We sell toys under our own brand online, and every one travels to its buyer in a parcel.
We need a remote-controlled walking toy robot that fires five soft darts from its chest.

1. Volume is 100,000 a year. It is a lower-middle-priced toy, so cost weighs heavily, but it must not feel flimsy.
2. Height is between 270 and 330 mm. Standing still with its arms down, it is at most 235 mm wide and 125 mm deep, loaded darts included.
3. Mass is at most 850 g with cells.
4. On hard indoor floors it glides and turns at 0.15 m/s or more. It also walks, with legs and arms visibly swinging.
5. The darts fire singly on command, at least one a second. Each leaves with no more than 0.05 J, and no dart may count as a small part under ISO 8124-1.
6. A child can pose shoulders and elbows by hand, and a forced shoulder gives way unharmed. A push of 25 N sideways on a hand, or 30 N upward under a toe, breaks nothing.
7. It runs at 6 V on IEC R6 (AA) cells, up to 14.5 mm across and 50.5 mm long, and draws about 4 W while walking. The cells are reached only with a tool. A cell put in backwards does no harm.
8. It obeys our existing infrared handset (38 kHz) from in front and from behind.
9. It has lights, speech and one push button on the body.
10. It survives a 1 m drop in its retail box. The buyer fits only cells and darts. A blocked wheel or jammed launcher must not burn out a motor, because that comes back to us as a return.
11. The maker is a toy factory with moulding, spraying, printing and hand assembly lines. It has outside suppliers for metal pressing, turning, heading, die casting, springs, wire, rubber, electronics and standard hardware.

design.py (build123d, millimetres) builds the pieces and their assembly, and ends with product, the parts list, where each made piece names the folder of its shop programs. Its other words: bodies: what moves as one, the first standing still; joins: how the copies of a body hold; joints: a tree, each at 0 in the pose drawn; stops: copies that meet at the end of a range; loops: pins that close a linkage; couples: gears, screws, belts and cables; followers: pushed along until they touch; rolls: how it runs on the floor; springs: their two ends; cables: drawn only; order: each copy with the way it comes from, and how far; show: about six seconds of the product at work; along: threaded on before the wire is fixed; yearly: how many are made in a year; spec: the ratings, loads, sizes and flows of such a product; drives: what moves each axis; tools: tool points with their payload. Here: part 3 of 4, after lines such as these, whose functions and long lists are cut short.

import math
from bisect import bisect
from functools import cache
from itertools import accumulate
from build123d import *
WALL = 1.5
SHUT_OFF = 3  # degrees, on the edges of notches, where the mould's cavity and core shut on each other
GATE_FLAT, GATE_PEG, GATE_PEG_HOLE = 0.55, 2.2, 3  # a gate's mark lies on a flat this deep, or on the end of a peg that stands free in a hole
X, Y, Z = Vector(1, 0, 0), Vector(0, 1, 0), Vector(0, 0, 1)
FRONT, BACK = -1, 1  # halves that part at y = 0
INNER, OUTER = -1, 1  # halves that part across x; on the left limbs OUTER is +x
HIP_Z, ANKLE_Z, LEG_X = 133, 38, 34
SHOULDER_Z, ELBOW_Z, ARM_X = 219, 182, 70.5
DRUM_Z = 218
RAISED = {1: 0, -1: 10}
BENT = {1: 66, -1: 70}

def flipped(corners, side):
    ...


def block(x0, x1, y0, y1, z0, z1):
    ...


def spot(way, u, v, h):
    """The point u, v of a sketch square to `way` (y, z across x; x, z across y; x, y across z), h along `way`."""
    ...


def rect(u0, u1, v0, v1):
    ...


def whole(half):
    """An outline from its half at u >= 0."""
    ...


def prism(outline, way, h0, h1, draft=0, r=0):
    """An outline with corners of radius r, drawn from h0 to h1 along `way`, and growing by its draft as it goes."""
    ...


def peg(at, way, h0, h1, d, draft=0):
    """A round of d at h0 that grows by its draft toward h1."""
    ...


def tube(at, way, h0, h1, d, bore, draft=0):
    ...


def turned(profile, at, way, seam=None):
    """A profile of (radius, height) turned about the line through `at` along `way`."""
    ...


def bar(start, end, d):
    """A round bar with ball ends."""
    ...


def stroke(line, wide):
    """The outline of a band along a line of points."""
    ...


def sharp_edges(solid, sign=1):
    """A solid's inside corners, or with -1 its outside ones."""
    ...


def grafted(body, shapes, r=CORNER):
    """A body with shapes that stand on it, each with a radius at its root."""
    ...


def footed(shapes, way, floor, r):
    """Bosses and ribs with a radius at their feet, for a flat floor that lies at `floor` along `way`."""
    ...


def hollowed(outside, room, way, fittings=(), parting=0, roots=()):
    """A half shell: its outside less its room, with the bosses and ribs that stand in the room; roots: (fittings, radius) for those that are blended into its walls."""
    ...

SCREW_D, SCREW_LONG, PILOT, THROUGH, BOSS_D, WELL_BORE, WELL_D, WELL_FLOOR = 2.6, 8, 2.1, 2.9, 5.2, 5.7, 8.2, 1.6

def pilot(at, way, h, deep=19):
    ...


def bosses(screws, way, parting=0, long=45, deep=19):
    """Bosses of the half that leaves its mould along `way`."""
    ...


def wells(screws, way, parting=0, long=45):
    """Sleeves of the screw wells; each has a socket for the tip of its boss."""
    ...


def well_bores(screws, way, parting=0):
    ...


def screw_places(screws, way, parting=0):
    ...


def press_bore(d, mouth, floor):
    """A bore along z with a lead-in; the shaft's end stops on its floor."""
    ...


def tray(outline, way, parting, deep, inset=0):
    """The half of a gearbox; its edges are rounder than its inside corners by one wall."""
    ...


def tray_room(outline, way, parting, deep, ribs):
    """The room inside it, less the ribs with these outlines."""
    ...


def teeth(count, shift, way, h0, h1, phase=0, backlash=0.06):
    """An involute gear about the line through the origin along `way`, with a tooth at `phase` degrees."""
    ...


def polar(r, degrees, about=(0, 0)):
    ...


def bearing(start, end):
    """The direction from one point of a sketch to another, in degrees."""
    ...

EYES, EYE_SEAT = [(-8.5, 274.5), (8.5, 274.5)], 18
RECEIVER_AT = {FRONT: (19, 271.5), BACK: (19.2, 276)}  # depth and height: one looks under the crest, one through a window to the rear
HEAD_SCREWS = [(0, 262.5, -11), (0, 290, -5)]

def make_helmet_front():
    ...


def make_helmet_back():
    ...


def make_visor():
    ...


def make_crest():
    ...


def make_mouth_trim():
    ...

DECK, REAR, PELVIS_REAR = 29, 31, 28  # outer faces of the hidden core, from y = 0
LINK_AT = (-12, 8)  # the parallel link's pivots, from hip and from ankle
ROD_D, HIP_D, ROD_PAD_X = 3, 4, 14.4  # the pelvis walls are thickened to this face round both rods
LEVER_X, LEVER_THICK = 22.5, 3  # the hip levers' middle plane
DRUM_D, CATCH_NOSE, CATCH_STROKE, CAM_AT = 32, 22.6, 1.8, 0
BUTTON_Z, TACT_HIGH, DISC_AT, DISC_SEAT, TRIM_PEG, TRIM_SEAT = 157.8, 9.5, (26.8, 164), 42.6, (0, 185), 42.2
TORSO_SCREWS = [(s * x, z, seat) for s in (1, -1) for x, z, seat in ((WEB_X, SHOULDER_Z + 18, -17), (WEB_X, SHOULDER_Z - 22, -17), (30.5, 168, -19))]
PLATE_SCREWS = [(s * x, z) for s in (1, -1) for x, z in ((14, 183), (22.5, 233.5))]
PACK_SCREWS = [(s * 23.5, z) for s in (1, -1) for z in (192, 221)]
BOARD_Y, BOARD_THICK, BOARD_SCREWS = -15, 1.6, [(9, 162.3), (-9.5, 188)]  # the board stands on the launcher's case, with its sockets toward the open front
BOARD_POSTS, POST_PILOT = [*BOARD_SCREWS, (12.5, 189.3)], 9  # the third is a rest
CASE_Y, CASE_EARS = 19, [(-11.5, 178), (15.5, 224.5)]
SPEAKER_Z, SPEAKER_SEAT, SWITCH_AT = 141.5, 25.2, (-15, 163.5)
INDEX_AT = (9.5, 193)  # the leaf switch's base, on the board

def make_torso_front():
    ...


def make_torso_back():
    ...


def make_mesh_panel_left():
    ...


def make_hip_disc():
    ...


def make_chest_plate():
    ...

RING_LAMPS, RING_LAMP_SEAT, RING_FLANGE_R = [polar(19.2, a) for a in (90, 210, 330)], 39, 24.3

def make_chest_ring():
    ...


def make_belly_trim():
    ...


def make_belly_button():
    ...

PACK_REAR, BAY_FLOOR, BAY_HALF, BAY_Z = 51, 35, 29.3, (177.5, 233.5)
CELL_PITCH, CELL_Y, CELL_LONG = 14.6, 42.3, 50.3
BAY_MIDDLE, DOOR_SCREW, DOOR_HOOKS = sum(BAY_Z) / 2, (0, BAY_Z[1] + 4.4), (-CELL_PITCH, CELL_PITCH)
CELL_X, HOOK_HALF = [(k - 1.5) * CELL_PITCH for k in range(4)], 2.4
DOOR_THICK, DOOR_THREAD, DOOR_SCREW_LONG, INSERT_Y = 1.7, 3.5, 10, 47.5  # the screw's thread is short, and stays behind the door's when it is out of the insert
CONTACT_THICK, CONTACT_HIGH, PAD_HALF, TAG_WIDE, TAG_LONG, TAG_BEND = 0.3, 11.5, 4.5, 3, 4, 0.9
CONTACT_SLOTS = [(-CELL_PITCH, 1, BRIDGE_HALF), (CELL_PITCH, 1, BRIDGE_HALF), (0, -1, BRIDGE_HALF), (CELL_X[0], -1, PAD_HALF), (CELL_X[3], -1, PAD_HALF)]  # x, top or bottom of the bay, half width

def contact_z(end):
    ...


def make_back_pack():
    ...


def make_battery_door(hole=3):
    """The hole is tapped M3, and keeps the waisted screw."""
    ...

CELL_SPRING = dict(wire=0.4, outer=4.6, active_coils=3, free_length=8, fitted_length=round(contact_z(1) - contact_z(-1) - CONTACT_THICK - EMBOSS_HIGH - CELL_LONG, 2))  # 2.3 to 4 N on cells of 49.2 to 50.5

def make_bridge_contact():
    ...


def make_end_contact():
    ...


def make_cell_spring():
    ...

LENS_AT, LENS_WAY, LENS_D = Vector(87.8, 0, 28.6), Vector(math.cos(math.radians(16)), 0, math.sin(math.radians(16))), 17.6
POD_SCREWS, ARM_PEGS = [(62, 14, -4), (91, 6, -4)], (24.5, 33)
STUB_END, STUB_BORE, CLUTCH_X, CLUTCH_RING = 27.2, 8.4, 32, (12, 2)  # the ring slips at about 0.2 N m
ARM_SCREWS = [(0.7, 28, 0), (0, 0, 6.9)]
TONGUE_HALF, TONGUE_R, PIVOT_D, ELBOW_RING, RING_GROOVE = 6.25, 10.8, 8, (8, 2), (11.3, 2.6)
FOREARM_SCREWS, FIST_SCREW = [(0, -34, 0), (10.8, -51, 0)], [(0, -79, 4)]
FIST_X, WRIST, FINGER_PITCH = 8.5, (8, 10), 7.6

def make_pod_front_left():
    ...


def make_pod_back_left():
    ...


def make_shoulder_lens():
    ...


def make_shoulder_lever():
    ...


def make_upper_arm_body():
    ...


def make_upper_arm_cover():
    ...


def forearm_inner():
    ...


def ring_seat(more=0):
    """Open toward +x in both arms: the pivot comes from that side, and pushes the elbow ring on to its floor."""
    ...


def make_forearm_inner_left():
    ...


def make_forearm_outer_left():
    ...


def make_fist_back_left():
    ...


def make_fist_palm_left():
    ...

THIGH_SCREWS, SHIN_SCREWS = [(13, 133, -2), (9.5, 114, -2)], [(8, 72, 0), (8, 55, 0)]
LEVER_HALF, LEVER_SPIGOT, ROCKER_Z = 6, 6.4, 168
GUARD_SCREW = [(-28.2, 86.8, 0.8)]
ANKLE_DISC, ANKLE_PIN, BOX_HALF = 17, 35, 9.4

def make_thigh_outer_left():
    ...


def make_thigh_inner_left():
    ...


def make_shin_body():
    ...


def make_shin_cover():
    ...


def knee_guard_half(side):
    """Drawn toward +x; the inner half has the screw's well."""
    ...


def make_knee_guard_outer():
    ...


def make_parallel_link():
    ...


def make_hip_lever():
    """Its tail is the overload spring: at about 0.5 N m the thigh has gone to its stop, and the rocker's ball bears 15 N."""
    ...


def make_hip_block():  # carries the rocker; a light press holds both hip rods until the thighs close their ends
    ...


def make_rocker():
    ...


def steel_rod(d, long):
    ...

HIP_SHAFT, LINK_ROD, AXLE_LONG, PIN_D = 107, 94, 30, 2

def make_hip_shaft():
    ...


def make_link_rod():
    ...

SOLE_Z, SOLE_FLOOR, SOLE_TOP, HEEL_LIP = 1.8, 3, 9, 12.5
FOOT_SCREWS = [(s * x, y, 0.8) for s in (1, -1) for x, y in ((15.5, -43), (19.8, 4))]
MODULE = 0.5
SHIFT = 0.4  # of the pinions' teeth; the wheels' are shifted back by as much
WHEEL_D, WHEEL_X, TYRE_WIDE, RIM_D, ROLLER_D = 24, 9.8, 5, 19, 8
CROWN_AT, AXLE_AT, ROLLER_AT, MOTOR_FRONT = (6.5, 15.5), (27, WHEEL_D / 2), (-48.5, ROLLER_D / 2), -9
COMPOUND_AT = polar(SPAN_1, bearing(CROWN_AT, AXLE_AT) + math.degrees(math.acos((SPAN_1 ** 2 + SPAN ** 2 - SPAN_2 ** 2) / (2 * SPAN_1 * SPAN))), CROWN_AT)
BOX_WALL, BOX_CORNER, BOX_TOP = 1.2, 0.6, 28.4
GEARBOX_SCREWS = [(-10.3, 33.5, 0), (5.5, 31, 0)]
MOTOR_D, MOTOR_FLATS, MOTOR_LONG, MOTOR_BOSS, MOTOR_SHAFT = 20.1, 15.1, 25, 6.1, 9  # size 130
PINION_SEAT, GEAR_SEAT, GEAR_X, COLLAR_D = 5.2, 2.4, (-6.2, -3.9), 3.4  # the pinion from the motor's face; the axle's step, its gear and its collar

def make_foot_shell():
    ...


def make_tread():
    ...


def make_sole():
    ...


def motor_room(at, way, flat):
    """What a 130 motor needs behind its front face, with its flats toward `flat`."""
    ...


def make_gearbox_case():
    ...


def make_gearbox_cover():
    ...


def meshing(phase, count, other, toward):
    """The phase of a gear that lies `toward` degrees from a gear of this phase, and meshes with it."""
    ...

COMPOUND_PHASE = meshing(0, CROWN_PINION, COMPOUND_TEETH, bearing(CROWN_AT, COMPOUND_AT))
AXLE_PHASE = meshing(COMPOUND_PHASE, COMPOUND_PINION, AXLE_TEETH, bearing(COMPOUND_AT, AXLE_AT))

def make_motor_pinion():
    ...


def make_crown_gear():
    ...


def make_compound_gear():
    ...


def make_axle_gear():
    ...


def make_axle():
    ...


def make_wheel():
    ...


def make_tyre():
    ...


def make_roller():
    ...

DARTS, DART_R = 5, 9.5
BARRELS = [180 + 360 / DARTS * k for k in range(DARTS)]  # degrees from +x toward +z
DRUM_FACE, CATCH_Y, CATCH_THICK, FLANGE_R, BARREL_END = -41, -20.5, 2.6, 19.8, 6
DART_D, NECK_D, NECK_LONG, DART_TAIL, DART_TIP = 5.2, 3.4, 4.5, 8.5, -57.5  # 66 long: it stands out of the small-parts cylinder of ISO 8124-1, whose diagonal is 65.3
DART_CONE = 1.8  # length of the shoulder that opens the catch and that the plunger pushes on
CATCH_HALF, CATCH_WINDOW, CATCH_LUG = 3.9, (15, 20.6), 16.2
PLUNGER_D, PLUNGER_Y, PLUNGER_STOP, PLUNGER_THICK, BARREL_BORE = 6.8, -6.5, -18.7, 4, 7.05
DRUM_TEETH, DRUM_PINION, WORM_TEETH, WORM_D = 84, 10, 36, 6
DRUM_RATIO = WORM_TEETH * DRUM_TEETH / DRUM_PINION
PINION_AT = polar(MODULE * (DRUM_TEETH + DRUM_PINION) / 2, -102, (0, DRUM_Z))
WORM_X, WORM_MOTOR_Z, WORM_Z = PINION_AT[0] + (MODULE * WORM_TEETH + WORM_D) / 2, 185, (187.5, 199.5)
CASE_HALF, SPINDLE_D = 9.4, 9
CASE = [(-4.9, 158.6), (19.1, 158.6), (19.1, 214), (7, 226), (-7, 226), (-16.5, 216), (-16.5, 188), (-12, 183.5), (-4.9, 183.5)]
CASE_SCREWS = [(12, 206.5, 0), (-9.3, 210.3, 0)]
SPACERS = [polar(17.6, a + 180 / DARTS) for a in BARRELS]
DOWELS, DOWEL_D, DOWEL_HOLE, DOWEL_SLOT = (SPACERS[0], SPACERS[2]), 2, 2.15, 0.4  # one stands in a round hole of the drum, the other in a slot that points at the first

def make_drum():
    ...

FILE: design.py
def make_barrel_block():
    front, face = CATCH_Y - CATCH_THICK - 0.2, CATCH_Y + 0.05
    spoke = [peg((DART_R, 0), Y, BARREL_END, face + 1, BARREL_BORE + 2.45, 0.8), prism(rect(2, DART_R - 4, -0.6, 0.6), Y, BARREL_END, face + 1, 0.55)]  # barrel and web
    guide = [*(prism(rect(12, 18.9, s * (CATCH_HALF + 0.14), s * (CATCH_HALF + 1.3)), Y, front + 0.1, face + 0.5, 0.6) for s in (1, -1)),
             block(CATCH_WINDOW[0], CATCH_LUG, front + 0.1, face + 0.5, -1.2, 1.2)]  # the catch's rails and lug
    r = DOWEL_D / 2
    with BuildPart() as barrels:
        add([peg((0, 0), Y, BARREL_END, face + 1, BOSS_D, 0.8), *(piece.moved(Rot(0, -a, 0)) for a in BARRELS for piece in spoke)])
        fillet([edge for edge in sharp_edges(barrels.part) if edge.length > 10], BOX_CORNER)
        add(grafted(peg((0, 0), Y, face, PLUNGER_STOP, 2 * FLANGE_R), [barrels.solid()], WALL / 4), mode=Mode.REPLACE)
        add([peg((0, 0), Y, front, face, BOSS_D, 1), *(piece.moved(Rot(0, -a, 0)) for a in BARRELS for piece in guide), *(peg(at, Y, front, face, 3.8, 1) for at in SPACERS)])
        add([turned([(0, 0), (r + 0.02, 0), (r, 1.2), (r - 0.3, 1.6), (0, 1.6)], spot(Y, *at, front), -Y) for at in DOWELS])
        add([*(shape for a in BARRELS for shape in (peg(polar(DART_R, a), Y, PLUNGER_STOP, BARREL_END + 1, BARREL_BORE, 0.55), peg(polar(DART_R, a), Y, -22, -18, DART_D + 0.3))),
             pilot((0, 0), Y, front, 12), pilot((0, 0), -Y, -BARREL_END, 15.5)], mode=Mode.SUBTRACT)
    return barrels.part


def make_drum_gear():
    back = BARREL_END + 1.6
    with BuildPart() as gear:
        add(teeth(DRUM_TEETH, -SHIFT, Y, BARREL_END, BARREL_END + 3))
        add(peg((0, 0), Y, back, 10, 36, 3), mode=Mode.SUBTRACT)
        add(turned([(0, back), (5.6, back), (5.6, CASE_Y - CASE_HALF - 0.2), (SPINDLE_D / 2, CASE_Y - CASE_HALF - 0.2), (SPINDLE_D / 2 - 0.05, 14.5), (SPINDLE_D / 2 - 0.5, 15), (0, 15)], (0, 0, 0), Y))
        add([peg(polar(DART_R, a), Y, BARREL_END - 1, BARREL_END, BARREL_BORE + 0.25) for a in BARRELS])  # key it to the barrels, and seat their springs
        add([*well_bores([(0, 0, 0)], Y, BARREL_END), *(peg(polar(DART_R, a), Y, BARREL_END - 2, back + 1, NECK_D + 0.6) for a in BARRELS)], mode=Mode.SUBTRACT)  # the darts' tails pass through
    return gear.part


def make_catch():
    edge, slot, nose = DART_R - NECK_D / 2 - 0.15, 6.35, CATCH_NOSE - CATCH_HALF  # latches 0.75 deep; the cam takes it 1 clear
    with BuildPart() as catch:
        with BuildSketch():
            Polygon((5.7, -2.6), (7.4, -CATCH_HALF), (nose, -CATCH_HALF), (nose, CATCH_HALF), (7.4, CATCH_HALF), (5.7, 2.6), align=None)
            with Locations((nose, 0)):
                Circle(CATCH_HALF)
            with Locations((edge + slot / 2, 0)):
                SlotOverall(slot, DART_D + 0.4, mode=Mode.SUBTRACT)
            Polygon(*rect(*CATCH_WINDOW, -1.35, 1.35), align=None, mode=Mode.SUBTRACT)
        extrude(amount=CATCH_THICK)
    return catch.part


def make_plunger():
    r, bore = PLUNGER_D / 2, NECK_D / 2 + 0.15
    with BuildPart() as plunger:  # a ring round the dart's tail, with a seat for its shoulder
        add(turned([(bore + 0.4, 0), (r - 0.3, 0), (r, 0.3), (r, PLUNGER_THICK), (bore, PLUNGER_THICK), (bore, 0.8)], (0, 0, 0), Z))
        add(block(GATE_FLAT - r, -r - 1, -r, r, -1, PLUNGER_THICK + 1), mode=Mode.SUBTRACT)
    return plunger.part


DART_SPRING = dict(wire=0.45, outer=6.4, active_coils=8, free_length=25, fitted_length=BARREL_END - 1 - PLUNGER_Y - PLUNGER_THICK)  # 0.25 N/mm, 0.035 J
CATCH_SPRING = dict(wire=0.2, outer=2.4, active_coils=7, free_length=7.5, fitted_length=round(CATCH_WINDOW[1] - CATCH_LUG, 2))


def coil(wire, outer, fitted_length, **_):
    with BuildPart() as spring:
        with BuildSketch():
            Circle(outer / 2)
            Circle(outer / 2 - wire, mode=Mode.SUBTRACT)
        extrude(amount=fitted_length)
    return spring.part


def make_dart_spring():
    return coil(**DART_SPRING)


def make_catch_spring():
    return coil(**CATCH_SPRING)


HEAD_BASE = DART_TAIL - DRUM_FACE + 0.8  # from the tail; the dart can be pushed 0.8 past latching


@cache
def make_dart_shaft():
    """From its tail at z = 0 toward the head."""
    r, n, neck, shoulder = DART_D / 2, NECK_D / 2, DART_TAIL - CATCH_Y, DART_TAIL - PLUNGER_Y + 0.7
    anchor = [(r, HEAD_BASE + 1), (1.5, HEAD_BASE + 2), (1.5, HEAD_BASE + 5), (2.1, HEAD_BASE + 5.3), (2.1, HEAD_BASE + 8.8), (1.8, HEAD_BASE + 9.2), (0, HEAD_BASE + 9.25)]  # of the head
    with BuildPart() as shaft:
        with BuildSketch(Plane.XZ) as profile:
            Polygon((0, 0), (n, 0), (n, shoulder - DART_CONE), (r, shoulder), (r, neck), (n, neck), (n, neck + NECK_LONG - 1), (r, neck + NECK_LONG), *anchor, align=None)
            for z, radius in ((0, 1.3), (shoulder - DART_CONE, 2), (neck, 0.3), (neck + NECK_LONG - 1, 1)):
                fillet(profile.vertices().sort_by_distance((n, z))[0], radius)
        revolve(axis=Axis.Z)
    return shaft.part


def make_dart_head():
    base, tip = HEAD_BASE, DART_TAIL - DART_TIP
    with BuildPart() as head:
        with BuildSketch(Plane.XZ):
            with BuildLine():
                Polyline((0, tip), (0, base), (3.4, base))
                Spline((3.4, base), (4.3, base + 3.5), (4.2, base + 8), (2.9, base + 12.6), (1.2, tip - 0.4), (0, tip), tangents=((0.4, 1), (-1, 0)))
            make_face()
        revolve(axis=Axis.Z)
        with PolarLocations(0, 4):
            add(prism([(2.8, base + 0.6), (4.9, base + 1.2), (4.9, base + 4.5), (2.8, base + 11)], Y, -0.45, 0.45))  # fins
        add(make_dart_shaft(), mode=Mode.SUBTRACT)
    return head.part


def case_notches(side):
    return [prism(rect(WORM_X - 8, WORM_X + 8, 157, 160.5), Y * side, side * CASE_Y + 3.4, side * CASE_Y - 1, SHUT_OFF)]  # the motor's terminals


def case_half(side):
    way, parting, centre = Y * side, side * CASE_Y, (0, DRUM_Z)
    fittings = (wells if side == BACK else bosses)(CASE_SCREWS, way, parting)
    cradle = [rect(WORM_X - 5.2, 19, WORM_MOTOR_Z + 0.1, WORM_MOTOR_Z + 1.3), *(rect(-4.5, 18.5, z, z + 1.2) for z in (167, 179))]  # of the motor
    if side == FRONT:
        fittings += [peg(centre, way, -15, -10, SPINDLE_D + 2.8, 0.6), peg(PINION_AT, way, -17.4, -10, 9.2, 0.6)]
        holes = [peg(centre, way, -9, -16, SPINDLE_D + 0.22, 0.55), peg(PINION_AT, way, -9, -18, 6.7, 0.55)]
    else:
        fittings += [peg(PINION_AT, way, 20.6, 28, 5, 0.6)]
        holes = [peg(PINION_AT, way, 20, 27, PIN_D + 0.03), *well_bores(CASE_SCREWS, way, parting), *(peg(at, way, 18, 22, THROUGH) for at in CASE_EARS)]
    with BuildPart() as half:
        add(tray(CASE, way, parting, CASE_HALF))
        if side == BACK:
            add([prism(stroke([at, toward], 6.6), way, CASE_Y, CASE_Y + 1.6) + peg(at, way, CASE_Y, CASE_Y + 1.6, 6.6) for at, toward in zip(CASE_EARS, ((-3, 178), (9, 218)))])
        else:  # posts for the main board, cored from both ends
            top = -BOARD_Y - BOARD_THICK
            add(grafted(half.solid(), [peg(at, way, top, parting + CASE_HALF - 1, BOSS_D, 0.6) for at in BOARD_POSTS], BOX_CORNER), mode=Mode.REPLACE)
            holes += [hole for at in BOARD_POSTS for hole in (pilot(at, Y, -top, POST_PILOT), peg(at, way, top - POST_PILOT - 1.2, parting + CASE_HALF - 3, 2.9, 0.55))]
        add(hollowed(half.part, tray_room(CASE, way, parting, CASE_HALF, cradle), way, footed(fittings, way, parting + CASE_HALF - BOX_WALL, BOX_CORNER), parting), mode=Mode.REPLACE)
        vent = prism(rect(WORM_X - 8, WORM_X + 8, 169, 178), way, parting + CASE_HALF + 0.5, parting + CASE_HALF - BOX_WALL - 0.5, 1, 1.5)
        add([motor_room((WORM_X, CASE_Y, WORM_MOTOR_Z), Z, Y), vent, *case_notches(side), *holes], mode=Mode.SUBTRACT)
    return half.part


def make_launcher_case():
    return case_half(FRONT)


def make_launcher_cover():
    return case_half(BACK)


def make_worm_wheel():
    with BuildPart() as gear:
        add([teeth(DRUM_PINION, SHIFT, Y, BARREL_END - 0.2, 10, meshing(0, DRUM_TEETH, DRUM_PINION, bearing((0, DRUM_Z), PINION_AT))), peg((0, 0), Y, 10, 17.7, 6.45, 0.55),
             teeth(WORM_TEETH, 0, Y, 17.7, 20.3, 0, 0.08)])
        add([peg((0, 0), Y, 11, 21, PIN_D + 0.12, 0.55), peg((0, 0), Y, 11, 5, 1.8, 0.55)], mode=Mode.SUBTRACT)
    return gear.part


# ---------------------------------------------------------------- bought parts
def make_worm():
    """Single start, right hand, with a thread at +x of z = 0."""
    lead, r = math.pi * MODULE, WORM_D / 2
    low, high = (z - PINION_AT[1] for z in WORM_Z)
    half = lambda depth: lead / 4 - 0.02 + depth * math.tan(math.radians(20))
    profile = Face(Wire.make_polygon([(r - depth, 0, s * half(depth)) for s, depth in ((-1, 0.75), (-1, -MODULE), (1, -MODULE), (1, 0.75))]))
    turn = Solid.sweep(profile, Wire([Edge.make_helix(lead, lead, r)]), is_frenet=True)
    with BuildPart() as worm:
        add(peg((0, 0), Z, low, high, 2 * r - 2.5 * MODULE))
        add([turn.moved(Pos(0, 0, k * lead)) for k in range(-3, 2)])
        add(press_bore(PIN_D - 0.04, low, WORM_MOTOR_Z + MOTOR_SHAFT - PINION_AT[1]), mode=Mode.SUBTRACT)
    return worm.part


def make_motor():
    with BuildPart() as motor:
        for less, top, long in ((0, 0, MOTOR_LONG - 5), (1, 5 - MOTOR_LONG, 5)):  # can and end cap
            with BuildSketch(Plane.XY.offset(top)):
                Circle((MOTOR_D - less) / 2)
                Rectangle(MOTOR_D, MOTOR_FLATS - less, mode=Mode.INTERSECT)
            extrude(amount=-long)
        fillet(motor.faces().sort_by(Axis.Z)[-1].edges(), 0.9)
        add([peg((0, 0), Z, -MOTOR_LONG - 1.5, 1.6, MOTOR_BOSS), *(block(s * 6.4, s * 6.8, -1, 1, -MOTOR_LONG - 3, -MOTOR_LONG) for s in (1, -1))])
        add(peg((0, 0), Z, -2.6, 2, PIN_D + 0.04), mode=Mode.SUBTRACT)
    return motor.part


def make_motor_shaft():
    with BuildPart() as shaft:
        add(turned([(0, -2.5), (PIN_D / 2, -2.5), (PIN_D / 2, MOTOR_SHAFT - 0.2), (PIN_D / 2 - 0.2, MOTOR_SHAFT), (0, MOTOR_SHAFT)], (0, 0, 0), Z))
    return shaft.part


def make_screw():
    r = SCREW_D / 2
    with BuildPart() as screw:
        add(turned([(0, -SCREW_LONG), (0.25, -SCREW_LONG), (r, 2.1 - SCREW_LONG), (r, 0), (2.45, 0), (2.45, 1.2), (1.65, 2.15), (0, 2.15)], (0, 0, 0), Z))
        add([block(-1.3, 1.3, -0.3, 0.3, 1, 3), block(-0.3, 0.3, -1.3, 1.3, 1, 3)], mode=Mode.SUBTRACT)
    return screw.part


def make_door_screw():
    thread = DOOR_THREAD - DOOR_SCREW_LONG
    with BuildPart() as screw:
        add(turned([(0, -DOOR_SCREW_LONG), (1.1, -DOOR_SCREW_LONG), (1.5, 0.4 - DOOR_SCREW_LONG), (1.5, thread), (1.1, thread + 0.2), (1.1, 0), (2.8, 0), (2.8, 1.3), (1.9, 2.4), (0, 2.4)], (0, 0, 0), Z))
        add([block(-1.5, 1.5, -0.35, 0.35, 1.1, 3), block(-0.35, 0.35, -1.5, 1.5, 1.1, 3)], mode=Mode.SUBTRACT)
    return screw.part


def make_door_insert():
    with BuildPart() as insert:
        add(tube((0, 0), Z, -4, 0, 4, 3))
    return insert.part


def make_dowel(d, long):
    with BuildPart() as pin:
        add(steel_rod(d, long).moved(Pos(0, 0, long / 2)))
    return pin.part


def make_o_ring(bore, cord):
    with BuildPart() as ring:
        Torus((bore + cord) / 2, cord / 2)
    return ring.part


def make_cell():
    with BuildPart() as cell:
        add(turned([(0, 0), (6.75, 0), (7.15, 0.5), (7.15, 48.6), (6.75, 49.1), (2.55, 49.1), (2.55, CELL_LONG), (0, CELL_LONG)], (0, 0, 0), Z))
    return cell.part


def make_led():
    with BuildPart() as led:
        add([peg((0, 0), Z, 0, 1, 3.8), bar((0, 0, 2), (0, 0, 3.66), 3), peg((0, 0), Z, 1, 2, 3), *(block(s * 1, s * 1.5, -0.25, 0.25, -4, 0) for s in (1, -1))])
    return led.part


def make_receiver():
    with BuildPart() as receiver:
        add([block(-3, 3, -3.4, 3.4, 0, 3), *(block(x - 0.25, x + 0.25, -0.25, 0.25, -4, 0) for x in (-2.54, 0, 2.54))])
        with Locations((0, 0, 3)):
            Sphere(2)
    return receiver.part


def make_speaker():
    with BuildPart() as speaker:
        add(turned([(0, -5), (6.75, -5), (6.75, -3.1), (11.2, -3.1), (11.8, -1.1), (14, -1.1), (14, 0), (12, 0), (12, -0.6), (10, -0.5), (4.9, -1.9), (0, -0.9)], (0, 0, 0), Z))
        add(block(-2.6, 2.6, 7, 10.7, -3.8, -3))  # terminals
    return speaker.part


SWITCH_TRAVEL = 4


def make_switch_body():
    with BuildPart() as body:
        add([block(-6.35, 6.35, -3.45, 3.45, 0, 8), *(block(x - 0.6, x + 0.6, -0.2, 0.2, -3.2, 0) for x in (-4.7, 0, 4.7))])
        add(block(-2.1 - SWITCH_TRAVEL / 2, 2.1 + SWITCH_TRAVEL / 2, -1.6, 1.6, 7, 9), mode=Mode.SUBTRACT)
    return body.part


def make_switch_lever():
    with BuildPart() as lever:
        add(block(-2 - SWITCH_TRAVEL / 2, 2 - SWITCH_TRAVEL / 2, -1.5, 1.5, 7.05, 12))
    return lever.part

def make_tact_body():
    with BuildPart() as body:
        add([block(-3, 3, -3, 3, 0, 3.5), *(block(-4.5, 4.5, y - 0.35, y + 0.35, 0, 0.3) for y in (-2.25, 2.25))])
        add(peg((0, 0), Z, 2.2, 4, 3.7), mode=Mode.SUBTRACT)
    return body.part


def make_tact_button():
    with BuildPart() as button:
        add(peg((0, 0), Z, 2.7, TACT_HIGH, 3.5, -2))
    return button.part


LEAF_ROOT, LEAF_GIVE, INDEX_PINS = 2.5, 12, (-1.27, 1.27)
LEAF_TIP = polar(CATCH_NOSE - 0.3, 266, (0, DRUM_Z))  # it stands free between two catches when the drum is parked


def make_index_base():
    with BuildPart() as base:
        add([block(-2, 2, -23.8, BOARD_Y, -3.5, 3.5), *(peg((0, z), Y, BOARD_Y, BOARD_Y + 3, 0.7) for z in INDEX_PINS)])
        add([peg((0, LEAF_ROOT), Y, -23.1, -20.5, 1.3), block(-0.7, 0.35, -23.1, -20.5, LEAF_ROOT, 4)], mode=Mode.SUBTRACT)
    return base.part


def make_index_leaf():
    tip = (LEAF_TIP[1] - INDEX_AT[1], INDEX_AT[0] - LEAF_TIP[0])
    with BuildPart() as leaf:
        add([peg((0, LEAF_ROOT), Y, -23, -20.6, 1.2), prism(stroke([(0, LEAF_ROOT), (0, 5), tip], 0.3), Y, -23, -20.6), peg(tip, Y, -23, -20.6, 2.4)])
    return leaf.part


# ---------------------------------------------------------------- main board, about the belly button's axis
BOARD = whole([(14.2, -10), (14.2, 0.6), (19.5, 0.6), (19.5, 37.5)])
PH_PITCH, PH_HOLE, PH_HIGH = 2, 0.75, 8  # JST PH, mated
# Sockets on its front: x, z, the direction of the row of pins, and their number.
SOCKETS = {"battery": (-10.5, 150.5, 180, 2), "switch": (-3.5, 150.5, 180, 2), "speaker": (3.5, 150.5, 180, 2), "launcher": (10.5, 150.5, 180, 2), "ring": (-10, 157.3, 180, 2),
           "left foot": (16, 163.8, 90, 2), "right foot": (-16, 163.8, 270, 2), "head": (16.2, 176.5, 90, 5)}
RESERVOIR_AT, RESERVOIR_PITCH, MOUNT_HOLE = (-14.5, 179), 2.5, 3


def row(count):
    return [(k - (count - 1) / 2) * PH_PITCH for k in range(count)]


def socket_pins(name):
    x, z, angle, count = SOCKETS[name]
    return [polar(r, angle, (x, z)) for r in row(count)]


def make_main_board():
    with BuildPart() as board:
        with BuildSketch() as outline:
            Polygon(*BOARD, align=None)
            fillet(outline.vertices(), 1)
            with Locations((0, -BUTTON_Z)):
                for d, places in ((MOUNT_HOLE, BOARD_SCREWS), (PH_HOLE, [at for name in SOCKETS for at in socket_pins(name)]),
                                  (0.8, [polar(RESERVOIR_PITCH / 2, a, RESERVOIR_AT) for a in (90, 270)]), (1, [(INDEX_AT[0] + x, INDEX_AT[1]) for x in INDEX_PINS])):
                    with Locations(*places):
                        Circle(d / 2, mode=Mode.SUBTRACT)
        extrude(amount=BOARD_THICK)
    return board.part


def make_socket(count):
    half = row(count)[-1] + 1.95
    with BuildPart() as socket:
        add(block(-half, half, -2.8, 1.7, 0, 6))
        add([block(0.5 - half, half - 0.5, -2.3, 1.2, 1.6, 7), block(1.45 - half, half - 1.45, 0, 2, 1.6, 7)], mode=Mode.SUBTRACT)  # with the key's slot
        add([peg((x, 0), Z, -3.4, 5, 0.6) for x in row(count)])
    return socket.part


def make_plug(count):
    half = row(count)[-1] + 1.9
    with BuildPart() as plug:
        add([block(0.5 - half, half - 0.5, -2.25, 1.15, 1.6, PH_HIGH), block(1.5 - half, half - 1.5, 0, 1.7, 1.6, PH_HIGH), block(-half, half, -2.8, 1.7, PH_HIGH - 0.8, PH_HIGH)])
        add([peg((x, 0), Z, 1, 5.4, 0.57) for x in row(count)], mode=Mode.SUBTRACT)
    return plug.part


# ---------------------------------------------------------------- mirrored pieces
def other_hand(piece):
    with BuildPart() as twin:
        add(piece)
        mirror(about=Plane.YZ, mode=Mode.REPLACE)
    return twin.part


def make_mesh_panel_right():
    return other_hand(make_mesh_panel_left())


def make_pod_front_right():
    return other_hand(make_pod_front_left())


def make_pod_back_right():
    return other_hand(make_pod_back_left())


def make_forearm_inner_right():
    with BuildPart() as half:
        add(other_hand(forearm_inner()))
        add(ring_seat(), mode=Mode.SUBTRACT)
    return half.part


def make_forearm_outer_right():
    return other_hand(make_forearm_outer_left())


def make_fist_back_right():
    return other_hand(make_fist_back_left())


def make_fist_palm_right():
    return other_hand(make_fist_palm_left())


def make_thigh_outer_right():
    return other_hand(make_thigh_outer_left())


def make_thigh_inner_right():
    return other_hand(make_thigh_inner_left())


def make_knee_guard_inner():
    return other_hand(knee_guard_half(INNER))


# ---------------------------------------------------------------- places
SIDES = {"left": 1, "right": -1}


def frame(at, z, x=None):
    return Plane(at, x_dir=x, z_dir=z).location


def across(x, at, turn=0):
    """For a piece whose axis lies across the robot."""
    return frame((x, *at), X, Y) * Rot(0, 0, turn)


LEG = {s: Pos(s * LEG_X, 0, 0) for s in (1, -1)}
POD_AT = {s: Pos(0, 0, SHOULDER_Z) * Rot(-RAISED[s], 0, 0) for s in (1, -1)}
ARM = {s: POD_AT[s] * Pos(s * ARM_X, 0, ELBOW_Z - SHOULDER_Z) for s in (1, -1)}
FORE = {s: ARM[s] * Rot(-BENT[s], 0, 0) for s in (1, -1)}
HAND = {s: FORE[s] * Pos(s * FIST_X, 0, 0) for s in (1, -1)}
LENS = {s: POD_AT[s] * frame((s * LENS_AT.X, 0, LENS_AT.Z), (s * LENS_WAY.X, 0, LENS_WAY.Z), Y) for s in (1, -1)}
DRUM = Pos(0, 0, DRUM_Z)
BARREL = [DRUM * Rot(0, -a, 0) for a in BARRELS]
FOOT_MOTOR = frame((0, MOTOR_FRONT, CROWN_AT[1]), Y, -Z)
MOTORS = [LEG[1] * FOOT_MOTOR, LEG[-1] * FOOT_MOTOR, Pos(WORM_X, CASE_Y, WORM_MOTOR_Z)]
LAMPS = [seat * Pos(0, 0, -1) for seat in (*(frame((x, -EYE_SEAT, z), -Y, Z) for x, z in EYES), *(DRUM * frame((x, -RING_LAMP_SEAT, z), -Y, (x, 0, z)) for x, z in RING_LAMPS))]
RECEIVERS = [frame((0, side * depth, z), Y * side, X) for side, (depth, z) in RECEIVER_AT.items()]
SPEAKER = frame((0, SPEAKER_SEAT, SPEAKER_Z), Y, -X)
SWITCH = frame((SWITCH_AT[0], REAR - WALL - 8, SWITCH_AT[1]), Y, X)
INDEX = Pos(INDEX_AT[0], 0, INDEX_AT[1]) * Rot(0, -90, 0)
TACT = frame((0, BOARD_Y, BUTTON_Z), -Y, X)
SOCKET_AT = {name: frame((x, BOARD_Y, z), -Y, spot(Y, *polar(1, angle), 0)) for name, (x, z, angle, _) in SOCKETS.items()}
PAIRS = [name for name in SOCKETS if name != "head"]
CONTACTS = [Pos(x, BAY_FLOOR, contact_z(end)) * Rot(0, 180 * (end > 0), 0) * Pos(0, 0, -CONTACT_THICK / 2) for x, end, _ in CONTACT_SLOTS]
MINUS_ENDS = [Pos(x, CELL_Y, contact_z(end)) * Rot(0, 180 * (end > 0), 0) * Pos(0, 0, CONTACT_THICK / 2) for x, end in zip(CELL_X, (1, -1, 1, -1))]

if __name__ == "__main__":
    screw, pin, led, motor, shaft = make_screw(), make_dowel(PIN_D, 16), make_led(), make_motor(), make_motor_shaft()
    once = cache(lambda make, *sizes: make(*sizes))
    legs = list(LEG.values())
    assembly = Compound(children=[
        Location() * make_torso_front(),  # Torso front-1
        Location() * make_torso_back(),  # Torso back-1
        *[at * screw for at in screw_places(TORSO_SCREWS, Y)],  # Torso screw
        Location() * make_chest_plate(),  # Chest plate-1
        *[frame((x, WALL - DECK, z), Y) * screw for x, z in PLATE_SCREWS],  # Plate screw
        DRUM * make_chest_ring(),  # Chest ring-1
        Location() * make_mesh_panel_left(),  # Left mesh panel-1
        Location() * make_mesh_panel_right(),  # Right mesh panel-1
        *[frame((s * DISC_AT[0], -DISC_SEAT, DISC_AT[1]), -Y, (s, 0, 1)) * once(make_hip_disc) for s in (1, -1)],  # Hip disc
        Pos(TRIM_PEG[0], -TRIM_SEAT, TRIM_PEG[1]) * make_belly_trim(),  # Belly trim-1
        frame((0, 0, BUTTON_Z), -Y, X) * make_belly_button(),  # Belly button-1
        Location() * make_back_pack(),  # Back pack-1
        *[at * screw for at in screw_places([(*at, 0) for at in PACK_SCREWS], Y, REAR)],  # Pack screw
        Location() * make_battery_door(),  # Battery door-1
        frame(spot(Y, *DOOR_SCREW, PACK_REAR + DOOR_THICK), Y) * make_door_screw(),  # Door screw-1
        frame(spot(Y, *DOOR_SCREW, INSERT_Y), Y) * make_door_insert(),  # Door insert-1
        *[at * once(make_bridge_contact) for at in CONTACTS[:3]],  # Bridge contact
        *[at * once(make_end_contact) for at in CONTACTS[3:]],  # End contact
        *[at * once(make_cell_spring) for at in MINUS_ENDS],  # Cell spring
        *[at * Pos(0, 0, CELL_SPRING["fitted_length"]) * once(make_cell) for at in MINUS_ENDS],  # Cell
        TACT * Pos(0, 0, -BOARD_THICK) * make_main_board(),  # Main board-1
        *[frame((x, BOARD_Y, z), -Y) * screw for x, z in BOARD_SCREWS],  # Board screw
        *[SOCKET_AT[name] * once(make_socket, 2) for name in PAIRS],  # Socket
        *[SOCKET_AT[name] * once(make_plug, 2) for name in PAIRS],  # Plug
        SOCKET_AT["head"] * make_socket(5),  # Head socket-1
        SOCKET_AT["head"] * make_plug(5),  # Head plug-1
        TACT * make_tact_body(),  # Tactile switch-1
        TACT * make_tact_button(),  # Tactile button-1
        SWITCH * make_switch_body(),  # Power switch-1
        SWITCH * make_switch_lever(),  # Power switch lever-1
        INDEX * make_index_base(),  # Index switch-1
        INDEX * make_index_leaf(),  # Index switch leaf-1
        SPEAKER * make_speaker(),  # Speaker-1
        *[at * led for at in LAMPS[:2]],  # Eye LED
        *[at * led for at in LAMPS[2:5]],  # Ring LED
        *[at * once(make_receiver) for at in RECEIVERS],  # Receiver
        Location() * make_helmet_front(),  # Helmet front-1
        Location() * make_helmet_back(),  # Helmet back-1
        *[at * screw for at in screw_places(HEAD_SCREWS, Y)],  # Helmet screw
        Location() * make_visor(),  # Visor-1
        Location() * make_crest(),  # Crest-1
        Location() * make_mouth_trim(),  # Mouth trim-1
        POD_AT[1] * make_pod_front_left(),  # Left pod front-1
        POD_AT[1] * make_pod_back_left(),  # Left pod back-1
        POD_AT[-1] * make_pod_front_right(),  # Right pod front-1
        POD_AT[-1] * make_pod_back_right(),  # Right pod back-1
        *[POD_AT[s] * at * screw for s in (1, -1) for at in screw_places(flipped(POD_SCREWS, s), Y)],  # Pod screw
        *[at * once(make_shoulder_lens) for at in LENS.values()],  # Shoulder lens
        *[Pos(0, 0, SHOULDER_Z) * Rot(0, 0, turn) * once(make_shoulder_lever) for turn in (0, 180)],  # Shoulder lever
        *[across(s * CLUTCH_X, (0, SHOULDER_Z)) * once(make_o_ring, *CLUTCH_RING) for s in (1, -1)],  # Clutch ring
        *[at * once(make_upper_arm_body) for at in ARM.values()],  # Upper arm body
        *[at * once(make_upper_arm_cover) for at in ARM.values()],  # Upper arm cover
        *[arm * at * screw for arm in ARM.values() for at in screw_places(ARM_SCREWS, -X)],  # Upper arm screw
        *[ARM[s] * across(TONGUE_HALF - RING_GROOVE[1] / 2, (0, 0)) * once(make_o_ring, *ELBOW_RING) for s in (1, -1)],  # Elbow ring
        FORE[1] * make_forearm_inner_left(),  # Left inner forearm-1
        FORE[1] * make_forearm_outer_left(),  # Left outer forearm-1
        FORE[-1] * make_forearm_inner_right(),  # Right inner forearm-1
        FORE[-1] * make_forearm_outer_right(),  # Right outer forearm-1
        *[FORE[s] * at * screw for s in (1, -1) for at in screw_places(FOREARM_SCREWS, X * s, TONGUE_HALF)],  # Forearm screw
        HAND[1] * make_fist_palm_left(),  # Left fist palm-1
        HAND[1] * make_fist_back_left(),  # Left fist back-1
        HAND[-1] * make_fist_palm_right(),  # Right fist palm-1
        HAND[-1] * make_fist_back_right(),  # Right fist back-1
        *[HAND[s] * at * screw for s in (1, -1) for at in screw_places(FIST_SCREW, X * s)],  # Fist screw
        Pos(0, 0, HIP_Z) * make_hip_block(),  # Hip block-1
        Pos(0, 0, ROCKER_Z) * make_rocker(),  # Rocker-1
        across(0, (0, HIP_Z)) * make_hip_shaft(),  # Hip shaft-1
        across(0, (LINK_AT[0], HIP_Z + LINK_AT[1])) * make_link_rod(),  # Link rod-1
        *[across(s * LEVER_X, (0, HIP_Z)) * once(make_hip_lever) for s in (1, -1)],  # Hip lever
        LEG[1] * make_thigh_outer_left(),  # Left outer thigh-1
        LEG[1] * make_thigh_inner_left(),  # Left inner thigh-1
        LEG[-1] * make_thigh_outer_right(),  # Right outer thigh-1
        LEG[-1] * make_thigh_inner_right(),  # Right inner thigh-1
        *[LEG[s] * at * screw for s in (1, -1) for at in screw_places(THIGH_SCREWS, -X * s)],  # Thigh screw
        *[leg * once(make_shin_body) for leg in legs],  # Shin body
        *[leg * once(make_shin_cover) for leg in legs],  # Shin cover
        *[leg * at * screw for leg in legs for at in screw_places(SHIN_SCREWS, -X)],  # Shin screw
        *[leg * once(make_knee_guard_outer) for leg in legs],  # Knee guard left half
        *[leg * once(make_knee_guard_inner) for leg in legs],  # Knee guard right half
        *[leg * at * screw for leg in legs for at in screw_places(GUARD_SCREW, -X)],  # Knee guard screw
        *[leg * across(0, (LINK_AT[0], ANKLE_Z + LINK_AT[1])) * once(make_parallel_link) for leg in legs],  # Parallel link
        *[leg * across(-8, (LINK_AT[0], ANKLE_Z + LINK_AT[1])) * once(make_dowel, ROD_D, 16) for leg in legs],  # Link pin
        *[leg * across(-ANKLE_PIN / 2, (0, ANKLE_Z)) * once(make_dowel, ROD_D, ANKLE_PIN) for leg in legs],  # Ankle pin
        *[leg * once(make_foot_shell) for leg in legs],  # Foot shell
        *[leg * once(make_tread) for leg in legs],  # Instep tread
        *[leg * once(make_sole) for leg in legs],  # Sole
        *[leg * at * screw for leg in legs for at in screw_places(FOOT_SCREWS, -Z, -SOLE_TOP)],  # Foot screw
        *[leg * once(make_gearbox_case) for leg in legs],  # Gearbox case
        *[leg * once(make_gearbox_cover) for leg in legs],  # Gearbox cover
        *[leg * at * screw for leg in legs for at in screw_places(GEARBOX_SCREWS, -X)],  # Gearbox screw
        *[at * motor for at in MOTORS],  # Motor
        *[at * shaft for at in MOTORS],  # Motor shaft
        *[at * Pos(0, 0, PINION_SEAT) * once(make_motor_pinion) for at in MOTORS[:2]],  # Motor pinion
        *[leg * across(0, CROWN_AT) * once(make_crown_gear) for leg in legs],  # Crown gear
        *[leg * across(0, COMPOUND_AT, COMPOUND_PHASE) * once(make_compound_gear) for leg in legs],  # Compound gear
        *[leg * across(0, AXLE_AT, AXLE_PHASE) * once(make_axle_gear) for leg in legs],  # Axle gear
        *[leg * across(-8, at) * pin for leg in legs for at in (CROWN_AT, COMPOUND_AT)],  # Gear pin
        *[leg * across(0, AXLE_AT) * once(make_axle) for leg in legs],  # Axle
        *[leg * frame((s * WHEEL_X, *AXLE_AT), X * s) * once(make_wheel) for leg in legs for s in (1, -1)],  # Wheel
        *[leg * frame((s * WHEEL_X, *AXLE_AT), X * s) * once(make_tyre) for leg in legs for s in (1, -1)],  # Tyre
        *[leg * across(0, ROLLER_AT) * once(make_roller) for leg in legs],  # Roller
        *[leg * across(-8, ROLLER_AT) * pin for leg in legs],  # Roller pin
        Location() * make_launcher_case(),  # Launcher case-1
        Location() * make_launcher_cover(),  # Launcher cover-1
        *[at * screw for at in screw_places(CASE_SCREWS, Y, CASE_Y)],  # Launcher screw
        *[frame((x, CASE_Y, z), -Y) * screw for x, z in CASE_EARS],  # Ear screw
        Pos(WORM_X, CASE_Y, PINION_AT[1]) * make_worm(),  # Worm-1
        Pos(PINION_AT[0], 0, PINION_AT[1]) * make_worm_wheel(),  # Worm wheel-1
        frame((PINION_AT[0], 11, PINION_AT[1]), Y) * pin,  # Worm wheel pin-1
        DRUM * make_drum(),  # Drum-1
        DRUM * make_barrel_block(),  # Barrel block-1
        DRUM * make_drum_gear(),  # Drum gear-1
        *[DRUM * frame((0, y, 0), way) * screw for y, way in ((CATCH_Y - CATCH_THICK - 0.2 - WELL_FLOOR, -Y), (BARREL_END + WELL_FLOOR, Y))],  # Drum screw
        *[at * frame((0, CATCH_Y, 0), -Y, X) * once(make_catch) for at in BARREL],  # Catch
        *[at * frame((CATCH_LUG, CATCH_Y - CATCH_THICK / 2, 0), X) * once(make_catch_spring) for at in BARREL],  # Catch spring
        *[at * frame((DART_R, PLUNGER_Y, 0), Y) * once(make_plunger) for at in BARREL],  # Plunger
        *[at * frame((DART_R, PLUNGER_Y + PLUNGER_THICK, 0), Y) * once(make_dart_spring) for at in BARREL],  # Dart spring
        *[at * frame((DART_R, DART_TAIL, 0), -Y, X + Z) * make_dart_shaft() for at in BARREL],  # Dart shaft
        *[at * frame((DART_R, DART_TAIL, 0), -Y, X + Z) * once(make_dart_head) for at in BARREL],  # Dart head
    ])


# ---------------------------------------------------------------- the product
NAVY, SKY, BLACK, WHITE, SILVER = "#1f4fb8 plastic", "#45b4ec plastic", "#1b1b20 plastic", "white plastic", "silver paint"
POM, STEEL = "acetal (POM)", "cold-heading steel C10C"
MOTOR, LOADED_RPM = "small brushed DC motor 130, 6 V, 12500 rpm", 9000
SLIDE_SWITCH = "slide switch SPDT, 12.7 x 6.9, 4 mm travel, lever 4"
TACTILE_SWITCH = "tactile switch 6 x 6 x 9.5, surface mount, 1.6 N"
LEAF_SWITCH = "leaf switch on two board pins, normally open, 0.1 A, 0.2 N"


def made(material, finish, *names, **folders):
    """Pieces of one material and finish; a folder has its piece's name unless it is given."""
    pairs = [(name.lower().replace(" ", "_"), name) for name in names] + list(folders.items())
    return {name: {"folder": folder, "material": material, "finish": finish} for folder, name in pairs}


def unit(name, finish, material, grams):
    return {"bought": name, "finish": finish, "material": material, "grams": grams}


def nth(n, *names, each=1):
    """The nth set of `each` copies of these pieces."""
    return [f"{name}-{(n - 1) * each + k + 1}" for name in names for k in range(each)]


def point(place, *at):
    return [round(c, 3) for c in (place * Pos(*at)).position]


def heading(place, way):
    return [round(c, 4) for c in (place * Pos(way)).position - place.position]


def put(copies, way=None, travel=40, **more):
    return {"put": [copies] if isinstance(copies, str) else copies, **({"from": [round(c, 4) for c in way], "travel": travel} if way else {}), **more}


def group(name, *steps):
    return {"group": name, "steps": list(steps)}


def hinge(name, on, moves, at, axis=X, **more):
    return {"name": name, "type": "hinge", "on": on, "moves": moves, "at": list(at), "axis": list(axis), **more}


def slide(name, on, at, axis, reach, **more):
    return {"name": name, "type": "slide", "on": on, "moves": name, "at": list(at), "axis": list(axis), "range": reach, **more}


PIECES = {
    **made("ABS", NAVY, "Helmet front", "Helmet back", "Torso front", "Torso back", "Belly button", "Shin body", "Shin cover", "Foot shell", "Drum"),
    **made("ABS", SKY, "Chest plate", "Back pack", "Battery door", pod_front_left="Left pod front", pod_back_left="Left pod back", pod_front_right="Right pod front",
           pod_back_right="Right pod back", forearm_inner_left="Left inner forearm", forearm_outer_left="Left outer forearm", forearm_inner_right="Right inner forearm",
           forearm_outer_right="Right outer forearm", knee_guard_outer="Knee guard left half", knee_guard_inner="Knee guard right half"),
    **made("ABS", BLACK, "Upper arm body", "Upper arm cover", "Sole", tread="Instep tread", thigh_outer_left="Left outer thigh", thigh_inner_left="Left inner thigh",
           thigh_outer_right="Right outer thigh", thigh_inner_right="Right inner thigh"),
    **made("ABS", "#303036 plastic", fist_palm_left="Left fist palm", fist_back_left="Left fist back", fist_palm_right="Right fist palm", fist_back_right="Right fist back"),
    **made("ABS", "#a8a8ae plastic", mesh_panel_left="Left mesh panel", mesh_panel_right="Right mesh panel"),
    **made("ABS", SILVER, "Crest", "Mouth trim", "Hip disc", "Belly trim"),
    **made("ABS", BLACK, "Gearbox case", "Gearbox cover", "Launcher case", "Launcher cover", "Barrel block", "Hip block"),
    **made("PC", "#a9e0ff translucent plastic", "Visor"),
    **made("PC", "#f0dcd8 translucent plastic", "Chest ring"),
    **made("PC", "#ff9a5c translucent plastic", "Shoulder lens"),
    **made(POM, WHITE, "Shoulder lever", "Rocker", "Parallel link", "Motor pinion", "Crown gear", "Compound gear", "Axle gear", "Worm wheel", "Drum gear", "Catch", "Plunger"),
    **made(POM, BLACK, "Hip lever", "Wheel", "Roller"),
    **made("TPE", "black rubber", "Tyre"),
    **made("PP", "#f2d21c plastic", "Dart shaft"),
    **made("TPE", "#e0301e plastic", "Dart head"),
    **made(STEEL, "blackened steel", "Axle"),
    **made("spring steel", "blackened steel", "Hip shaft", "Link rod"),
    **made("spring steel", "nickel", "Cell spring"),
    **made("spring steel", "steel", "Dart spring", "Catch spring"),
    **{name: {**piece, "set": True} for name, piece in made("phosphor bronze", "nickel", "Bridge contact", "End contact").items()},
    **made("FR4", "green", "Main board"),
    **{f"{name} screw": {"bought": f"TAPPING {SCREW_D}x{SCREW_LONG}"} for name in
       ("Torso", "Plate", "Pack", "Board", "Helmet", "Pod", "Upper arm", "Forearm", "Fist", "Thigh", "Shin", "Knee guard", "Foot", "Gearbox", "Launcher", "Ear", "Drum")},
    **{name: {"bought": "ISO2338 2x16"} for name in ("Gear pin", "Roller pin", "Worm wheel pin")},
    "Door screw": {**unit("captive pan head screw M3 x 10, cross recess, shank waisted to 2.2", "nickel", "steel", 0.7),
                   "threads": [{"male": True, "d": 3, "pitch": 0.5, "from": [0, 0, DOOR_THREAD - DOOR_SCREW_LONG], "to": [0, 0, -DOOR_SCREW_LONG]}]},
    "Door insert": {"bought": "INSERT M3x4"},
    "Link pin": {"bought": f"ISO2338 {ROD_D}x16"},
    "Ankle pin": {"bought": f"ISO2338 {ROD_D}x{ANKLE_PIN}"},
    "Clutch ring": {"bought": "ORING 12x2"},
    "Elbow ring": {"bought": "ORING 8x2"},
    "Cell": {"bought": "CELL AA", "grams": 23},
    **{name: {"bought": "LED 3", "finish": colour} for name, colour in (("Eye LED", "blue plastic"), ("Ring LED", "red plastic"))},
    "Motor": unit(MOTOR, "zinc steel", "steel", 16.6),
    "Motor shaft": unit(MOTOR, "steel", "steel", 0.27),
    "Worm": unit("worm, module 0.5, one start, 7 x 12, blind bore 2", WHITE, POM, 0.35),
    "Speaker": unit("mylar-cone speaker 28 mm with solder tags, 32 ohm, 0.5 W", "zinc steel", "steel", 5.5),
    "Receiver": unit("infrared receiver module, 38 kHz, 3.3 V, 1 mA", BLACK, "epoxy", 0.3),
    "Power switch": unit(SLIDE_SWITCH, "nickel", "steel", 1.54),
    "Power switch lever": unit(SLIDE_SWITCH, BLACK, "PA6", 0.3),
    "Tactile switch": unit(TACTILE_SWITCH, BLACK, "PA6", 0.25),
    "Tactile button": unit(TACTILE_SWITCH, BLACK, "PA6", 0.034),
    "Index switch": unit(LEAF_SWITCH, BLACK, "PA6", 0.3),
    "Index switch leaf": unit(LEAF_SWITCH, "brass", "phosphor bronze", 0.15),
    "Socket": unit("JST B2B-PH-K header, 2 pins, 2 A", WHITE, "PA6", 0.12),
    "Plug": unit("JST PHR-2 plug with crimp contacts, 2 A", WHITE, "PA6", 0.12),
    "Head socket": unit("JST B5B-PH-K header, 5 pins, 2 A", WHITE, "PA6", 0.28),
    "Head plug": unit("JST PHR-5 plug with crimp contacts, 2 A", WHITE, "PA6", 0.28),
}

SPRUNG = ["Bridge contact-1", "Bridge contact-3", "Bridge contact-2", "End contact-2"]  # the contacts at the cells' minus ends
bodies = {"torso": ["Torso front-1", "Torso back-1"], "rocker": ["Rocker-1"], "belly button": ["Belly button-1", "Tactile button-1"], "power switch": ["Power switch lever-1"],
          "index leaf": ["Index switch leaf-1"], "worm": ["Motor shaft-3", "Worm-1"], "worm wheel": ["Worm wheel-1"],
          "drum": ["Drum-1", "Barrel block-1", "Drum gear-1", *nth(1, "Drum screw", each=2), *nth(1, "Catch spring", "Dart spring", each=DARTS)]}
joins = [*([name, "Helmet front-1", "glue"] for name in ("Crest-1", "Mouth trim-1", "Visor-1")),
         *([name, "Visor-1", "glue"] for name in ("Eye LED-1", "Eye LED-2", "Receiver-1")),
         *([name, "Chest ring-1", "glue"] for name in nth(1, "Ring LED", each=3)),
         *([name, "Chest plate-1", "glue"] for name in ("Chest ring-1", "Belly trim-1")),
         *([name, "Torso front-1", "glue"] for name in ("Left mesh panel-1", "Right mesh panel-1", "Hip disc-1", "Hip disc-2")),
         ["Receiver-2", "Helmet back-1", "glue"], ["Door insert-1", "Back pack-1", "press"], *([name, "Hip block-1", "press"] for name in ("Hip shaft-1", "Link rod-1")),
         *([name, "Torso back-1", "glue"] for name in ("Speaker-1", "Power switch-1")),
         *([name, "Back pack-1", "stake"] for name in (*SPRUNG, "End contact-1")),
         *([f"Cell spring-{n}", name, "solder"] for n, name in enumerate(SPRUNG, 1)),
         *([name, "Main board-1", "solder"] for name in (*nth(1, "Socket", each=len(PAIRS)), "Head socket-1", "Tactile switch-1", "Index switch-1")),
         *([*nth(n + 1, "Plug", "Socket"), "press"] for n in range(len(PAIRS))), ["Head plug-1", "Head socket-1", "press"],
         ["Worm-1", "Motor shaft-3", "press"]]
joints = [hinge("drum", "torso", "drum", (0, 0, DRUM_Z), Y),  # clockwise from the front, so that the catches run from the leaf's root to its tip
          hinge("worm wheel", "torso", "worm wheel", spot(Y, *PINION_AT, CASE_Y), Y),
          hinge("worm", "torso", "worm", (WORM_X, CASE_Y, PINION_AT[1]), Z),
          hinge("rocker", "torso", "rocker", (0, 0, ROCKER_Z), Z, range=[-14, 14]),
          hinge("index leaf", "torso", "index leaf", point(INDEX, 0, CATCH_Y - CATCH_THICK / 2, LEAF_ROOT), Y, range=[-LEAF_GIVE, 0]),  # the leaf bends at its root
          slide("belly button", "torso", (0, -DECK, BUTTON_Z), Y, [0, 0.25]),  # the cap is loose on the switch and can float 0.5 forward
          slide("power switch", "torso", spot(Y, *SWITCH_AT, REAR), X, [0, SWITCH_TRAVEL])]
couples = [{"follows": "worm wheel", "drive": "drum", "ratio": -DRUM_TEETH / DRUM_PINION, "between": ["Worm wheel-1", "Drum gear-1"]},
           {"follows": "worm", "drive": "worm wheel", "ratio": WORM_TEETH, "between": ["Worm-1", "Worm wheel-1"]}]
followers = [{"joint": "index leaf", "between": ["Index switch leaf-1", *nth(1, "Catch", each=DARTS)], "toward": 1}]
# Axles, worm wheel and drum gear turn in greased bores of the cases, at 250 rpm and 0.01 MPa m/s at most.
# A motor gives 0.7 mN m running and 3 stalled; the worm train passes 27% of it, the foot's gears 62%. Firing a dart takes 0.09 N m for a moment.
drives = [{"joint": "drum", "by": ["Motor-3", "Motor shaft-3"], "rated": 0.055, "peak": 0.25, "speed": round(6 * LOADED_RPM / DRUM_RATIO)}]
stops, loops, springs, order, wheels = [], [], [], [], []
